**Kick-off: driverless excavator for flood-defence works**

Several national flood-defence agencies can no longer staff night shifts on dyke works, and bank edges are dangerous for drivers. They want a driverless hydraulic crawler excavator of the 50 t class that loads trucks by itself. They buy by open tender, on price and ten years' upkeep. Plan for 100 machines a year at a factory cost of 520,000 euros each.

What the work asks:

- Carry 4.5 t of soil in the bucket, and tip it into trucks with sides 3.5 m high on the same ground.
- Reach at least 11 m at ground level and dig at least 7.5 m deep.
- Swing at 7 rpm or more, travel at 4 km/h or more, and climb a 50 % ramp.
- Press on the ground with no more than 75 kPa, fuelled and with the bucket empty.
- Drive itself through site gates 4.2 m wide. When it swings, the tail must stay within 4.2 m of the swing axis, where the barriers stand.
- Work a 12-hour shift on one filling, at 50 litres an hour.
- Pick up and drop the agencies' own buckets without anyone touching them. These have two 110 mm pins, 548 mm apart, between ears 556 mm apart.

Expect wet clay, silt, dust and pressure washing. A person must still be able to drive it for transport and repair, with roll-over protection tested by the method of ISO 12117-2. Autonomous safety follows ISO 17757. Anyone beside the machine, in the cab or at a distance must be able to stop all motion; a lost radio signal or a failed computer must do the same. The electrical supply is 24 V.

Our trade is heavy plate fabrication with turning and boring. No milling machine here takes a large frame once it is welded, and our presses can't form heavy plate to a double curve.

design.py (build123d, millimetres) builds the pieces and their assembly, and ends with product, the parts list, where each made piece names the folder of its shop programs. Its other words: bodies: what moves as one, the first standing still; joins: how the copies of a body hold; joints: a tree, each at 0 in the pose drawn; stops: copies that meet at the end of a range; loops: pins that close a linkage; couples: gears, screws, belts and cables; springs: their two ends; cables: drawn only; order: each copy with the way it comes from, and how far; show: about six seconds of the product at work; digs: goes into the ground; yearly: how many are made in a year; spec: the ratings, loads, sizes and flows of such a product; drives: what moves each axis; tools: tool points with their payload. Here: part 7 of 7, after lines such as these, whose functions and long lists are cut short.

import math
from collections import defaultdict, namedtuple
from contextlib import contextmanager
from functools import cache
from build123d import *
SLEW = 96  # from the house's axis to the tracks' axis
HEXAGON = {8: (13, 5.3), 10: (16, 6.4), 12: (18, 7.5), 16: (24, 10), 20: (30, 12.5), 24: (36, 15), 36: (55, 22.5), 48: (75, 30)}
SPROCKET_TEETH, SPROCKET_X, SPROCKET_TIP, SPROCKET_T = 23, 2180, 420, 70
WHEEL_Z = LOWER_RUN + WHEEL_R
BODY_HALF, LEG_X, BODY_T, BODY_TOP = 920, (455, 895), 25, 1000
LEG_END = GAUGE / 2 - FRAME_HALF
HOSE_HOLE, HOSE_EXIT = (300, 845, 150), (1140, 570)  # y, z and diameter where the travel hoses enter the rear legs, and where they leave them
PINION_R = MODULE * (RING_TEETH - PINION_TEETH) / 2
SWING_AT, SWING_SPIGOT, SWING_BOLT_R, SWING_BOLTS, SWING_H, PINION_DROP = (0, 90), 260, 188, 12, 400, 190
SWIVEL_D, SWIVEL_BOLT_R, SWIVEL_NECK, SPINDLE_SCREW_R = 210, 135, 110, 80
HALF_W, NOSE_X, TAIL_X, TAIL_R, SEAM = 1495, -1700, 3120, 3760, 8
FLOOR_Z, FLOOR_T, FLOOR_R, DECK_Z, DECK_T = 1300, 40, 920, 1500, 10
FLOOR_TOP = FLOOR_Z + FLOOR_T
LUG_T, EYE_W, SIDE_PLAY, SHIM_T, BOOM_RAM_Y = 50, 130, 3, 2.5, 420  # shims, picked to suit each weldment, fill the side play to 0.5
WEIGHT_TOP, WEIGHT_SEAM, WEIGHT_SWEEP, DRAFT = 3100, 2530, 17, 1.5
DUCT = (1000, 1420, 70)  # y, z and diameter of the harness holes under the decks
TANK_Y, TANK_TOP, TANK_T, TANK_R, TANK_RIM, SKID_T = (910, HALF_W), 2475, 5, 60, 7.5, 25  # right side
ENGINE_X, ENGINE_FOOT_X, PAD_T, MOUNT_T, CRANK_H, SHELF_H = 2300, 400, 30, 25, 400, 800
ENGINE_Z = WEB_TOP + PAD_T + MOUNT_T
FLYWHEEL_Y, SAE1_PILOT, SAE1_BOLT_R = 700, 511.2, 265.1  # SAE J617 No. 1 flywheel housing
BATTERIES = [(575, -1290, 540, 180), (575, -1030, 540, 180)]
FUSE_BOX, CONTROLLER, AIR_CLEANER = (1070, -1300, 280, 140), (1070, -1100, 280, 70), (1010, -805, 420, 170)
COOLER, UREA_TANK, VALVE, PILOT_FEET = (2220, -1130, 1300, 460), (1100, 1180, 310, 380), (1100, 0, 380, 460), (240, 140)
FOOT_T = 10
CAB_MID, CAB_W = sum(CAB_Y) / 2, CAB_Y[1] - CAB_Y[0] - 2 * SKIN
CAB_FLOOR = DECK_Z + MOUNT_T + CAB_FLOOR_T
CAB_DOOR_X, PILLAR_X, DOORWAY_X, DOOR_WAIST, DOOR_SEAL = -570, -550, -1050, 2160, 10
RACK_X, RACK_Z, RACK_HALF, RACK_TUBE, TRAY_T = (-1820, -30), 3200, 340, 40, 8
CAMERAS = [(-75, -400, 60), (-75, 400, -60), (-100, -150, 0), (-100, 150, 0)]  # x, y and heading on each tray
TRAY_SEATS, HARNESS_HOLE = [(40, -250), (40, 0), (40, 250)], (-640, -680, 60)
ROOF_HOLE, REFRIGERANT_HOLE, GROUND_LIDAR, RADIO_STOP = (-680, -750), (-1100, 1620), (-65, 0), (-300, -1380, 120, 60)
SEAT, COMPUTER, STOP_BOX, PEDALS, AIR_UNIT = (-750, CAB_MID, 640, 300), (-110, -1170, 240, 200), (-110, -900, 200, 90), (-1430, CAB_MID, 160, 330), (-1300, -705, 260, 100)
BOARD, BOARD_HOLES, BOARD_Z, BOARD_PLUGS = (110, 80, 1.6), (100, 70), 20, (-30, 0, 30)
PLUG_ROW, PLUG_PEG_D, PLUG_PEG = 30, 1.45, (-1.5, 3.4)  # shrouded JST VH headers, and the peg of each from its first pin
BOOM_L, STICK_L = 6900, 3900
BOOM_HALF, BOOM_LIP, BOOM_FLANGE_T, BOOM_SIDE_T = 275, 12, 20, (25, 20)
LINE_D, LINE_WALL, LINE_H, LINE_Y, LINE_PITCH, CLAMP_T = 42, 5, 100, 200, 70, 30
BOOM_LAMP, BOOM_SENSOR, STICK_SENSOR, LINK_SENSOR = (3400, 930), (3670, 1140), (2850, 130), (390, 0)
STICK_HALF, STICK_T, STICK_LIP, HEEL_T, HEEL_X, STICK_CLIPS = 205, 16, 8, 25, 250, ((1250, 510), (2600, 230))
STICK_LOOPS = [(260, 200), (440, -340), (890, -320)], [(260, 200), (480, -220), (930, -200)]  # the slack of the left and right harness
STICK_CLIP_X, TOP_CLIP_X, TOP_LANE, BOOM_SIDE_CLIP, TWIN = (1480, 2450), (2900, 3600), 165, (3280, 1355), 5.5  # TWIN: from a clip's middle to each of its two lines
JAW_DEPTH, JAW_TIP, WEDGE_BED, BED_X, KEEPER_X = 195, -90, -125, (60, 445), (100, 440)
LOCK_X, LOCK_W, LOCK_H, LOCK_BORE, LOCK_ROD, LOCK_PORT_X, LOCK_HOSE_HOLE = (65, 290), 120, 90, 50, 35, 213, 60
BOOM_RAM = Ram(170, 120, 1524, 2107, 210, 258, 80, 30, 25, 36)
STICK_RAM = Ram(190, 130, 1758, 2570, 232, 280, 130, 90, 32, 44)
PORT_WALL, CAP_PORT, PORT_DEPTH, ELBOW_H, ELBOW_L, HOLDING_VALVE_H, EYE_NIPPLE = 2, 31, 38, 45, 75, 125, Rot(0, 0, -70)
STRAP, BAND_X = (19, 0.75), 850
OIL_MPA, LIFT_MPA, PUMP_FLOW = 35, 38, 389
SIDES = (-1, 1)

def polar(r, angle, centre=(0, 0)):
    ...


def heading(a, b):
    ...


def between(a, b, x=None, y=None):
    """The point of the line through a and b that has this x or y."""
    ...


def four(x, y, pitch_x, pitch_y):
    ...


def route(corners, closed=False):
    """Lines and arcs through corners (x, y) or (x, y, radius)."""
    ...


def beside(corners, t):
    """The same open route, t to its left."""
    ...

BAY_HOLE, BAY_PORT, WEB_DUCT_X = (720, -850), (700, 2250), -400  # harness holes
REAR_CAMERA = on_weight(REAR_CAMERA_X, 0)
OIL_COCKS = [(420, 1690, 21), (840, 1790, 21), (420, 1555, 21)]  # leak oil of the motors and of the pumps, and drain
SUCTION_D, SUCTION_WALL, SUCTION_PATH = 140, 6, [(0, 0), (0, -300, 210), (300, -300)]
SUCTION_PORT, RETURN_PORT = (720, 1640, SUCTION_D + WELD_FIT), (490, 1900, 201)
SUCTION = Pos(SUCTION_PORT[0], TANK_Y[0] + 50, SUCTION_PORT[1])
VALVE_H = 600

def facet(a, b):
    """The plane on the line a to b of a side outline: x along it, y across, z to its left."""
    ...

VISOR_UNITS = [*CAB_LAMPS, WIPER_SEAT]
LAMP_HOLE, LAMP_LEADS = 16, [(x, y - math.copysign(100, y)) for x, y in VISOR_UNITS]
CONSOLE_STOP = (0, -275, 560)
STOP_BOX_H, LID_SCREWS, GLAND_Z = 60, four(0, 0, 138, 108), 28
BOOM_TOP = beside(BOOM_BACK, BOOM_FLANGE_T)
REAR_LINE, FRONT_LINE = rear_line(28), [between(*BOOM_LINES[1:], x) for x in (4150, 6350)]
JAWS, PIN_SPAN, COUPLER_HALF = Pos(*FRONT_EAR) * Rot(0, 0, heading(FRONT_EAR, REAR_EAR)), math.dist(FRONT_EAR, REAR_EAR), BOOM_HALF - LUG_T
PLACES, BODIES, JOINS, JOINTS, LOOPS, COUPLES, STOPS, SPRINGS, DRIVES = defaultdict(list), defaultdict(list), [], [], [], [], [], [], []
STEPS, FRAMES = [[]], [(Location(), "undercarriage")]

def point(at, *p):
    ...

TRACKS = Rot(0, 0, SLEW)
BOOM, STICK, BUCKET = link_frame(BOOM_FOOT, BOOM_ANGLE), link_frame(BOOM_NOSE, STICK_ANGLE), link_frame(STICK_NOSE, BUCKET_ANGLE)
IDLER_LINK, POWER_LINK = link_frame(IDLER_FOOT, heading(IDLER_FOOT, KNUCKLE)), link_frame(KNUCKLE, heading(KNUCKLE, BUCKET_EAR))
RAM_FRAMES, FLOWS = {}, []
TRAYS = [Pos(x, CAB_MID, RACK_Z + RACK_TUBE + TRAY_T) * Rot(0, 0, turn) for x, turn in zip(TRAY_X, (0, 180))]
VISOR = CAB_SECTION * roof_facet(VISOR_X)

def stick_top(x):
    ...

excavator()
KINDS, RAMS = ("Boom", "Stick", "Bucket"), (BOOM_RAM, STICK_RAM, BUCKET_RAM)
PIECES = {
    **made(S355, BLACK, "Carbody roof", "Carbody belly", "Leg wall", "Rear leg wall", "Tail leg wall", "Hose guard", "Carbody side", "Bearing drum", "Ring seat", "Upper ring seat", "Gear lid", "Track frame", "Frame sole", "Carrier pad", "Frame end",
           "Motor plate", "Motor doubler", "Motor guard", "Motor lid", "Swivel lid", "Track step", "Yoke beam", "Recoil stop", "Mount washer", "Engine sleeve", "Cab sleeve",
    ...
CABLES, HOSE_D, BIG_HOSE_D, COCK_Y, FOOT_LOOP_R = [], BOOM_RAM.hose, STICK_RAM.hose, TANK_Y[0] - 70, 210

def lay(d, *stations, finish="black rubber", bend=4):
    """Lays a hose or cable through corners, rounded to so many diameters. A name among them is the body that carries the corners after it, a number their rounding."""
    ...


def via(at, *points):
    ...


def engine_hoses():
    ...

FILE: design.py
def house_hoses():
    pump, valve, cooler = Pos(ENGINE_X, FLYWHEEL_Y, ENGINE_Z + CRANK_H), VALVE[0], COOLER[1] + 60
    outlet = point(SUCTION, *SUCTION_PATH[-1], 0)
    lay(SUCTION_D + 20, outlet, (outlet[0] + 290, *outlet[1:]), *via(pump, (-460, 345, 0), (-165, 345, 0)))  # suction, 1.1 m/s
    for along, turn_x, y in ((210, 1640, -45), (480, 1520, 45)):  # each pump to its block
        start = point(pump, -150, along, 0)
        lay(BIG_HOSE_D, start, (turn_x, *start[1:]), (turn_x, y, 1850), (valve + 150, y, 1850))
    lay(16, *via(pump, (-65, 650, 0), (-880, 650, 0), (-880, -400, 0)), (valve, 300, 1990), (valve, 60, 1990))  # pilot oil
    lay(24, *via(pump, (65, 615, 0), (660, 615, 0)), (2960, -800, 2140), (2890, -950, 2140), (2890, cooler, 2140))  # fan drive
    x, z, _ = RETURN_PORT
    lay(64, (valve + 115, -170, 1890), (valve + 115, -400, 1890), (1550, -700, 2040), (1550, cooler, 2040))  # valve to oil cooler, and on through the filter
    lay(64, (1550, cooler, 2120), (1550, -500, 2120), (1400, 600, z), (1000, TANK_Y[0] - 60, z), (x + 140, TANK_Y[0] - 60, z))
    lay(64, (valve + 115, 170, 1890), (valve + 115, 480, 1890), (900, 700, 2240), (x, TANK_Y[0] - 60, 2240), (x, TANK_Y[0] - 60, z + 140))  # what the cooler can't take at 5 bar
    head, neck = FLOOR_TOP + SWING_H + 220, SWIVEL_NECK / 2
    (motors_x, leak_z, _), (pumps_x, pumps_z, _) = OIL_COCKS[:2]
    lay(20, *via(pump, (-100, 210, 140), (-100, 210, 230), (-700, 210, 230)), (1400, 800, 2120), (1000, 700, 2120), (pumps_x, 720, pumps_z), (pumps_x, COCK_Y, pumps_z))  # leak oil: pumps, and the motors in a row
    lay(20, (neck, 0, 1490), (380, 0, 1490), (380, 0, head), (PINION_R - 75, 0, head))
    lay(20, (PINION_R - 40, 75, head), (PINION_R - 40, 220, head), (PINION_R + 60, 330, head + 110), (PINION_R - 100, 440, head + 110), (0, 440, head), (0, PINION_R - 75, head))
    lay(20, (0, PINION_R, head + 30), (0, PINION_R, head + 130), (motors_x, 730, head + 130), (motors_x, 740, leak_z), (motors_x, COCK_Y, leak_z))
    for k, end in enumerate(([(900, -130, 1990), (PINION_R, -130, head), (PINION_R, -75, head)],  # pilot oil: the swing brakes, and the travel motors' second speed
                             [(900, -180, 1990), (-160, -180, 1700), (-160, 0, 1490), (-neck, 0, 1490)],
                             [(900, 200, 2030), (900, 480, 2080), (-40, 480, 2080), (-40, PINION_R - 40, 2080), (-40, PINION_R - 40, head + 30)])):
        lay(12, (valve - 95, 30 * k - 30, 2000), (valve - 150, 30 * k - 30, 2000), *end)
    for s in SIDES:
        lay(30, (valve - 150, s * 40, 1890), (840, s * 40, 1890), (840, s * 40, 2120), (PINION_R, s * 40, 2120), (PINION_R, s * 40, head + 30))  # swing motors
        lay(30, (valve - 95 + s * 20, 170, 1910), (valve - 95 + s * 20, PINION_R + s * 35, head), (75, PINION_R + s * 35, head))
        for z in (1420, 1480):  # travel: valve to swivel, and swivel to motor with leak oil and second speed
            lay(HOSE_D, (valve - 40, s * 170, z), (valve - 40, s * 284, z), (0, s * 284, z), (0, s * neck, z))
        for d, rise in ((20, -59), (HOSE_D, -23), (HOSE_D, 23), (12, 54)):  # inside the rear leg, then under the hose guard
            (y, z, _), (out_y, out_z), leg, port = HOSE_HOLE, HOSE_EXIT, sum(LEG_X) / 2, s * (LEG_END - 220)
            lay(d, "undercarriage", *via(TRACKS * Pos(0, 0, rise), (0, s * 103, z), (0, s * y, z), (leg, s * y, z), (leg, s * 720, z), (leg, s * out_y, out_z), (1100, s * out_y, out_z),
                                         (1750, port, WHEEL_Z), (SPROCKET_X - 75, port, WHEEL_Z)), bend=4 * HOSE_D / d)


def foot_loop(x, y):
    """From the valve up, and down into a bight behind the boom's foot: 2.5 m of hose, of which the lowest boom takes 2.1."""
    return [(x, math.copysign(130, y), FLOOR_TOP + VALVE_H), (x, y, 2580), (x - 2 * FOOT_LOOP_R, y, 2580), (620, y, 2010)]


def front_hoses():
    valve = VALVE[0]

    def to_rod_end(name, x):
        """Along the barrel through its bands."""
        _, lane, last, (_, rod_end) = RAM_FRAMES[name]
        return [*via(lane, (x, 0, 0), (last, 0, 0)), *via(rod_end, (0, 120, 0), (0, 0, 0))]

    def pilot_line(name, size, side, *from_cap_end):
        """Pressure in one port opens the holding valve on the other; the line lies under the bands beside the hose."""
        _, lane, last, (_, rod_end) = RAM_FRAMES[name]
        nook, flank_ = lane * Pos(0, 3 - size.hose / 2, side * (size.hose / 2 + 6)), size.port / 2 + 13
        lay(10, name + " barrel", *from_cap_end, *via(nook, (BAND_X - 100, 0, 0), (last, 0, 0)), *via(rod_end, (-side * 80, 0, 0), (-side * 80, -ELBOW_L, 0), (-side * flank_, -ELBOW_L, 0)))

    for s, name in zip(SIDES, ("left boom", "right boom")):  # each hose has a bight that pays out as the barrel tips forward by 96 degrees
        ram, *_, (cap_end, _) = RAM_FRAMES[name]
        starts = [cap_end.position, *via(ram, (700, 150, 0), (700, 470, s * 25))], to_rod_end(name, 620)[::-1]
        bights = [(-340, 1560)], [(-490, 1560), (-180, 1560), (-150, 2060), (200, 2060), (230, 1560)]
        for k, (start, bight) in enumerate(zip(starts, bights)):
            y, x, z = s * (BOOM_RAM_Y + 15 - 50 * k), valve + 60 - 55 * k, 1840 + 40 * k
            lay(HOSE_D, name + " barrel", *start, "house", *[(u, y, v) for u, v in bight], (520, y, 1560), (820, y, z), (x, y, z), (x, s * 170, z), bend=5)
        pilot_line(name, BOOM_RAM, -s, *via(cap_end, (-s * 25, -ELBOW_L, 0), (-s * 85, -ELBOW_L, 0), (-s * 85, 100, -50)))
    start, end = facet(*REAR_LINE[:2]), facet(*REAR_LINE[1:]) * Pos(math.dist(REAR_LINE[1][:2], REAR_LINE[2]), 0, 0)
    front_start = facet(*FRONT_LINE)
    front_end = front_start * Pos(math.dist(*FRONT_LINE), 0, 0)
    inner, outer = LINE_Y - LINE_PITCH / 2, LINE_Y + LINE_PITCH / 2

    def line(at, y, *stations):
        return via(BOOM * at, *[(x, -y, 0) for x in stations])

    for s in SIDES:
        for d, y, x in ((BIG_HOSE_D, s * inner, valve + 115), (HOSE_D, s * outer, valve + 60)):
            lay(d, *foot_loop(x, y), "boom", *line(start, y, -720, 0), bend=FOOT_LOOP_R / d)
        lay(HOSE_D, "boom", *line(end, s * outer, 0, 200), *via(BOOM, (3230, 1790, s * outer), (3650, 1470, s * outer)), *line(front_start, s * outer, -200, 0), bend=15)
    ram, *_, (cap_end, _) = RAM_FRAMES["stick"]
    lay(BIG_HOSE_D, "boom", *line(end, -inner, 0, 200), *via(BOOM, (3230, 1790, -inner)), "stick barrel", *via(cap_end, (0, 350, 0), (0, 0, 0)), bend=12)
    lay(BIG_HOSE_D, "boom", *line(end, inner, 0, 200), *via(BOOM, (3230, 1790, inner)), "stick barrel", point(ram, 0, 135, 150), *to_rod_end("stick", 450), bend=12)
    pilot_line("stick", STICK_RAM, -1, *via(cap_end, (-29, -ELBOW_L, 0), (-110, -ELBOW_L, 0)), *via(ram, (380, 130, -40), (520, 130, 50), (650, 60, 122)))
    *_, (cap_end, _) = RAM_FRAMES["bucket"]
    lay(HOSE_D, "boom", *line(front_end, -outer, 0, 550), "stick", *via(STICK, (0, 370, -330), (470, -20, -340), (1000, 150, -330)), *via(cap_end, (0, 320, 0), (0, 0, 0)), bend=12)
    lay(HOSE_D, "boom", *line(front_end, outer, 0, 550), "stick", *via(STICK, (60, 420, 365), (650, -430, 365), (1200, 50, 300), (1200, 790, 300)), *to_rod_end("bucket", 700), bend=12)


def front_harness():
    """One branch on each side: controller, boom sensor, boom lamp, stick sensor; the right one goes on to the idler link. Each shares its clips with one of the coupler's two hoses."""
    def ridge(leg, x, y):
        return (*between(*beside(BOOM_TOP, 8)[leg:leg + 2], x), y)

    knee = route(beside(BOOM_TOP, 14)).edges().filter_by(GeomType.CIRCLE)[0]
    bend_ = sorted((p.X, p.Y) for p in (knee @ (k / 8) for k in range(9)))
    for s in SIDES:
        edge, hose, wall, side, gap = s * (BOOM_HALF + 5 + TWIN), s * (BOOM_HALF + 5 - TWIN), s * (BOOM_HALF + 22), s * (STICK_HALF + 8), s * 12

        def down_stick(shift):
            loop, clips = beside([*STICK_LOOPS[s > 0], *STICK_CLIPS], 1.2 * shift), beside(STICK_CLIPS, shift)
            return [25, point(BOOM, BOOM_L + 60, 290 + 2 * shift, wall), "stick", *via(STICK, *[(*p, wall) for p in loop[:3]], *[(*p, side) for p in clips]), 7]

        (u, v), lamp = BOOM_SENSOR, BOOM_LAMP
        clip = [(*polar(r, heading(*BOOM_TOP[1:]), BOOM_SIDE_CLIP), s * (BOOM_HALF + 8)) for r in (-120, 120)]
        lay(10, *via(Pos(*CONTROLLER[:2], DECK_Z), (-120, gap, 170), (-190 + gap, gap, 170), (-190 + gap, gap, 750)), (BAY_PORT[0] + gap, CONTROLLER[1] + gap, BAY_PORT[1]),
            *via(Pos(gap, gap, 0), (BAY_PORT[0], -490, BAY_PORT[1]), (560, -490, 1850), (300, -490, 1850), (200, -400, 2380)), "boom",
            *via(BOOM, ridge(0, 150 - gap, -BOOM_HALF - 5 - TWIN), *[ridge(0, 150 - gap, 220), ridge(0, 170, edge + 12), ridge(0, 210, edge)] * (s > 0), ridge(0, 1200, edge), *[(*p, edge) for p in bend_[:6]],
                 (*bend_[6], wall + s * 10), *clip, (u, v + 120, wall), (u, v + 35, wall)))
        lay(8, "boom", *via(BOOM, (u - 45, v, wall), (lamp[0], v, wall), (lamp[0], lamp[1] + 55, wall)))
        x, y = STICK_SENSOR
        lay(10, "boom", *via(BOOM, (u + 45, v, wall), (u + 150, v, wall), (u + 280, v + 150, wall), ridge(1, u + 480, edge), ridge(1, 6450, edge)),
            *down_stick(-TWIN), point(STICK, x - 45, y, side))
        first, last = (STICK * stick_top(x) * Pos(0, -s * TOP_LANE, 8) for x in TOP_CLIP_X)
        port = BUCKET * JAWS * Pos(LOCK_PORT_X + gap, WEDGE_BED + LOCK_H, 0)
        up_boom = via(BOOM, (-170, 310, hose), ridge(0, 210, hose), ridge(0, 1200, hose), *[(*p, hose) for p in bend_], ridge(1, u + 480, hose), ridge(1, 6450, hose))
        lay(10, *foot_loop(VALVE[0] + 25, hose), "boom", *up_boom, *down_stick(TWIN),
            *via(first, (-200, -s * 65, 12), (-90, 0, 0)), *via(last, (90, 0, 0), (170 + 2 * gap, s * 355, 30)), "bucket", *via(port, (-130, 320, -s * 190), (0, 320, 0), (0, 0, 0)), bend=7)
    (x, y), side = STICK_SENSOR, STICK_HALF + 16
    lay(8, "stick", *via(STICK, (x + 45, y, side), (x + 140, y, side), (x + 140, y - 210, side), (x + 390, y - 210, BOOM_HALF + 30)), "idler link",
        *via(IDLER_LINK, (160, 0, BOOM_HALF + 16), (LINK_SENSOR[0] - 45, 0, BOOM_HALF + 16)), bend=6)


def house_harness():
    (x, near, *_), far, post = BATTERIES[0], BATTERIES[1][1], DECK_Z + 242
    fuses, controller = Pos(*FUSE_BOX[:2], DECK_Z), Pos(*CONTROLLER[:2], DECK_Z)
    lay(16, (x - 200, near, post), (x - 200, near, post + 70), (x - 200, far, post + 70), (x - 200, far, post))  # the two batteries in series
    lay(16, (x + 200, near, post), (x + 200, near, post + 100), *via(fuses, (-70, 10, 342), (-70, 10, 260)), finish="red rubber")
    lay(16, (x + 200, far, post), (x + 200, far, post + 100), *via(fuses, (0, 50, 342), (0, 50, 260)))
    engine = Pos(ENGINE_X, 0, ENGINE_Z)
    for finish, lane in (("red rubber", Pos(-9, -9, 9)), ("black rubber", Pos(9, 9, -9))):  # starter
        x, y, z = lane.position
        lay(16, point(fuses, 120, y, 100 + z), *via(fuses * lane, (210, 0, 100), (210, 600, 100), (690, 600, 100)), *via(engine * lane, (-540, -700, 430), (-540, 230, 430), (-280, 230, 430)),
            point(engine, x - 280, 350, 430 + z), finish=finish)
    lay(10, *via(fuses, (-120, -70, 120), (-200, -70, 120), (-200, -70, 15), (-149, -70, 15)))  # earth strap, under a screw in the deck
    lay(16, *via(fuses, (120, 0, 150), (210, 0, 150), (210, 550, 150), (930, 550, 150)), *via(engine, (-300, -750, 600), (-300, -640, 600)))  # alternator
    lay(12, point(fuses, 0, 80, 120), point(controller, 0, -45, 120))
    ends_ = ([(1400, -650, 2060), (1400, -200, 2000), (VALVE[0], -200, 2000), (VALVE[0], -60, 2000)],  # pilot solenoids
             via(engine, (-900, -350, 720), (-230, -350, 720)),  # engine control unit
             via(engine, (-900, -300, 700), (-500, 910, 700), (0, 910, 700), (0, 910, 600)),  # pump regulators
             [(1400, -700, 1750), (1400, -260, 1750), (300, -260, 1750), (0, 0, 1750), (0, 0, FLOOR_TOP + 230)])  # swing encoder
    for k, end in enumerate(ends_):
        lay(10, *via(controller, (120, 0, 60 + 20 * k), (175, 0, 60 + 20 * k), (175, 260 + 15 * k, 60 + 20 * k), (330, 260 + 15 * k, 60 + 20 * k)), (1400, -820 + 15 * k, 1900), *end)


def cab_harness():
    """From the bay under the deck and up through the cab's floor; on to the roof rack through the roof."""
    hole_x, hole_y, _ = HARNESS_HOLE
    computer, board = Pos(*COMPUTER[:2], CAB_FLOOR), Pos(*STOP_BOX[:2], CAB_FLOOR + GLAND_Z)
    duct_y, duct_z, _ = DUCT
    lanes = [Pos(13 * (k % 3 - 1), 13 * (k // 3 - 1), 13 * ((k + k // 3) % 3 - 1)) for k in range(9)]

    def to_cab(k, *way):
        return via(lanes[k], *way, (hole_x, -duct_y, duct_z), (hole_x, hole_y, duct_z), (hole_x, hole_y, CAB_FLOOR + 100),
                   (hole_x + 20, ROOF_HOLE[1] - 10, CAB_FLOOR + 100), (-330, ROOF_HOLE[1] + 20, CAB_FLOOR + 100))

    def from_bay(k):
        return to_cab(k, (*BAY_HOLE, 1900), (*BAY_HOLE, duct_z), (BAY_HOLE[0], -duct_y, duct_z))

    def plug(k, side):
        return via(board, (BOARD_PLUGS[k], side * 120, 70), (BOARD_PLUGS[k], side * 120, 0), (BOARD_PLUGS[k], side * PLUG_ROW, 0))

    def socket(y):
        return via(computer, (-220, y, 100), (-100, y, 100))

    def riser(unit, x, top):
        return via(Pos(*unit[:2], DECK_Z), (x, 0, top), (x, 0, 400))

    lay(12, *riser(FUSE_BOX, 60, 260), *from_bay(0), *socket(90))  # computer supply
    lay(8, *riser(FUSE_BOX, 90, 260), *from_bay(1), *plug(0, 1))  # stop board supply
    lay(10, *riser(CONTROLLER, -100, 220), *from_bay(2), *socket(60))  # CAN
    lay(12, *riser(FUSE_BOX, 30, 260), *from_bay(3), *via(Pos(*SEAT[:2], CAB_FLOOR), (400, 100, 100), (190, 100, 100)))  # consoles
    lay(8, (VALVE[0] - 70, -60, 2000), (VALVE[0] - 70, -400, 2000), (BAY_PORT[0], -450, BAY_PORT[1] - 15), (BAY_PORT[0], BAY_HOLE[1], BAY_PORT[1] - 15), *from_bay(4), *plug(2, 1))  # pilot supply valve
    lay(6, point(REAR_CAMERA, -55, 0, 30), (TAIL_X - SEAM / 2, 0, WEIGHT_TOP + 25), (TAIL_X - SEAM / 2, 0, 2300), (2950, -860, 2300), (2950, -860, 1520), (1360, -860, 1520), (1360, -860, 1950),
        (BAY_HOLE[0] + 13, -860, 1950), *from_bay(5), *socket(30))  # rear camera
    stud = four(*STOP_BOX)[1]
    lay(8, *riser(FUSE_BOX, -30, 260), *from_bay(8), (*stud, CAB_FLOOR + 100), (*stud, CAB_FLOOR + FOOT_T + HEXAGON[10][1]))  # earths the cab past its rubber mounts
    stop_x = NOSE_X - DECK_T + 45
    lay(8, (stop_x, -duct_y, duct_z), *to_cab(6), *plug(1, 1))  # the stop loop: board, left, right, cab, radio stop, board
    lay(8, (stop_x - 12, 10 - duct_y, duct_z), (stop_x - 12, 80 - duct_y, duct_z), (-700, 25 - duct_y, duct_z), (WEB_DUCT_X, 25 - duct_y, duct_z), (WEB_DUCT_X, duct_y, duct_z), (stop_x, duct_y, duct_z))
    console = Pos(*SEAT[:2], CAB_FLOOR) * Pos(*CONSOLE_STOP)
    lay(8, (stop_x - 12, duct_y - 10, duct_z), (stop_x - 12, duct_y - 80, duct_z), *to_cab(7, (-700, duct_y - 30, duct_z), (WEB_DUCT_X, duct_y - 30, duct_z), (WEB_DUCT_X, -duct_y, duct_z)),
        *via(console, (400, 5, -400), (0, 5, -400), (0, 5, -45)))
    receiver = Pos(*RADIO_STOP[:2], CAB_FLOOR + 130)
    lay(8, *via(console, (0, -5, -45), (0, -5, -380), (300, -5, -380)), *via(receiver, (-25, 20, 110), (-25, 20, 0)))
    lay(8, *via(receiver, (0, 20, 0), (0, 20, 70)), point(board, -200, -120, 70), *plug(1, -1))
    lay(8, *via(receiver, (25, 20, 0), (25, 20, 50)), *via(computer, (-170, -95, 120), (-100, -95, 120)))  # its supply
    seat_back = SEAT[0] + 190
    lay(8, point(computer, -100, 70, GLAND_Z), (seat_back, COMPUTER[1] + 70, CAB_FLOOR + GLAND_Z))  # run signal: computer, key, stop board
    lay(8, (seat_back, STOP_BOX[1] - 120, CAB_FLOOR + GLAND_Z), *plug(0, -1)[1:])
    lay(8, (PEDALS[0] + 90, CAB_MID + 70, CAB_FLOOR + 30), (SEAT[0] - 190, CAB_MID + 70, CAB_FLOOR + 30))
    lay(10, (AIR_UNIT[0] + 110, AIR_UNIT[1], CAB_FLOOR + 60), (SEAT[0] - 100, AIR_UNIT[1], CAB_FLOOR + 60), (SEAT[0] - 100, CAB_MID + 170, CAB_FLOOR + 60))

    sensors = [(tray, x + r, y) for tray, radii in zip(TRAYS, ((33, 58, 33), (65, 50, 65))) for (x, y, *_), r in zip(CAMERAS + TRAY_SEATS, (35,) * 4 + radii)]
    (roof_x, roof_y), beacon, stop_antenna = ROOF_HOLE, len(sensors) - 2, len(CAMERAS)
    sources = {beacon: [*plug(2, -1)[:0:-1], point(board, BOARD_PLUGS[2], -120, 200)], stop_antenna: via(receiver, (0, -20, 0), (0, -20, 120))}
    for k in range(len(sensors) + len(VISOR_UNITS) + 1):
        lane = Pos(7 * (k % 4 - 1.5), 7 * (k // 4 - 2), 7 * ((k + k // 4) % 4 - 1.5))
        source = sources.get(k) or via(computer * lane, (-100 - lane.position.X, -60, 80), (-170, -60, 80))
        trunk = via(lane, (-280, COMPUTER[1] - 60, CAB_FLOOR + 250), (-280, hole_y, CAB_FLOOR + 250), (PILLAR_X + 50, hole_y, CAB_FLOOR + 250), (PILLAR_X + 50, hole_y, 2850),
                    (PILLAR_X + 50, roof_y, 2980), (roof_x, roof_y, 2980), (roof_x, roof_y, RACK_Z - 18), (roof_x, roof_y - 80, RACK_Z - 18))
        _, y, z = trunk[-1]
        if k < len(sensors):
            tray, u, v = sensors[k]
            riser_ = point(tray, 170 + lane.position.X, v, 16)
            end = [(riser_[0] + (100 if riser_[0] < hole_x else -100), y, z), (*riser_[:2], z), riser_, point(tray, u, v, 16)]
        elif k == len(sensors):
            end = [(-1100, y, z - 20), *via(TRAYS[0] * Pos(*GROUND_LIDAR, -TRAY_T - 25), (300, 0, 0), (44, 0, 0))]
        else:
            (u, v), (_, w) = VISOR_UNITS[k - len(sensors) - 1], LAMP_LEADS[k - len(sensors) - 1]
            end = [(-1100, y, z - 20), *via(VISOR, (400, w, 32), (u, w, 32), (u, w, -30), (u, v - math.copysign(55, v), -30))]
        lay(6, *source, *trunk, *end)


for harness in (engine_hoses, house_hoses, front_hoses, front_harness, house_harness, cab_harness):
    harness()

product = {
    "name": "Driverless 50 t crawler excavator",
    "yearly": 100,
    "pieces": PIECES,
    "bodies": dict(BODIES),
    "joins": JOINS,
    "joints": JOINTS,
    "loops": LOOPS,
    "couples": COUPLES,
    "stops": STOPS,
    "springs": SPRINGS,
    "drives": DRIVES,
    # Supply: 24 V from two 12 V 190 Ah batteries in series and the 115 A alternator, through the isolator and fuse box. Each cable has its return core, the starter a return
    #   cable that also serves the alternator, and straps earth the frame and the cab.
    #   starter 7.5 kW, 2 x 70 mm2, switched by the engine's control unit; controller 30 A, 2 x 6 mm2; computer with all that it feeds 25 A, 2 x 4 mm2; cab consoles 25 A, 2 x 4 mm2; stop board 3 A, 2 x 1 mm2.
    # Drives: oil at 350 bar, 2 x 389 l/min, from the pumps through one spool of the main valve to each cylinder and motor. The controller's current outputs (1.5 A each) work
    #   the pilot solenoids and the pump regulators. Pilot oil lifts the swing brakes, drive pressure the travel brakes, and closed spools hold the cylinders;
    #   boom, stick and coupler cylinders also have holding valves of their own, against a burst hose.
    #   The pumps share the engine's 320 kW, so full flow lasts to about 210 bar. Leak oil of pumps and motors has its own lines to the tank.
    # Inputs: swing encoder, engine, joysticks, pedals and the inertial sensors on boom, stick and idler link reach the controller by CAN; the boom lamps share that harness.
    #   Cameras, both lidars, antennas, cab lamps and the wiper (2 A) each have a lead to the computer. One gear pump drives the cooler's fans; the engine's control unit works the
    #   clutch of the refrigerant compressor.
    # Stop: the three buttons and the radio stop's contacts lie in series on both channels of the stop board, whose relays feed the pilot supply valve and the beacon. Without pilot
    #   oil every spool centres, and the controller keeps them so until it is started afresh. The radio stop has its own antenna, and opens when it loses its signal or its supply.
    #   The key on the console closes the board's run input itself (manual), or hands it to the computer's heartbeat contact (automatic).
    "cables": CABLES,
    "order": STEPS[0],
    # The payload is a heaped bucket, carried curled as in digging; at full reach over the side the load chart allows less.
    "tools": [{"on": "Bucket shell-1", "at": point(BUCKET, 1100, 850, 0), "payload_kg": 4500}],
    "digs": BODIES["bucket"],
    "show": [{"move": {"swing": SLEW, "boom": -22, "stick": 25, "bucket": -10}, "seconds": 2},
             {"move": {"boom": -33, "bucket": -30}, "seconds": 1},
             {"move": {"boom": -24, "stick": -15, "bucket": -100}, "seconds": 1.8},
             {"move": {"boom": 0, "stick": -20, "bucket": -135}, "seconds": 1.7},
             {"move": {"swing": 0, "stick": -5}, "seconds": 2},
             {"move": {"stick": 0, "bucket": 25}, "seconds": 2},
             {"move": {"bucket": 0, "left travel": 180, "right travel": 180}, "seconds": 1}],
    "spec": {"grams": 51_000_000, "volts": 24, "flows": FLOWS,  # with fuel and oil
             "loads": [{"in": f"{kind} cylinder barrel-1", "bar": 10 * LIFT_MPA} for kind in KINDS]},
}
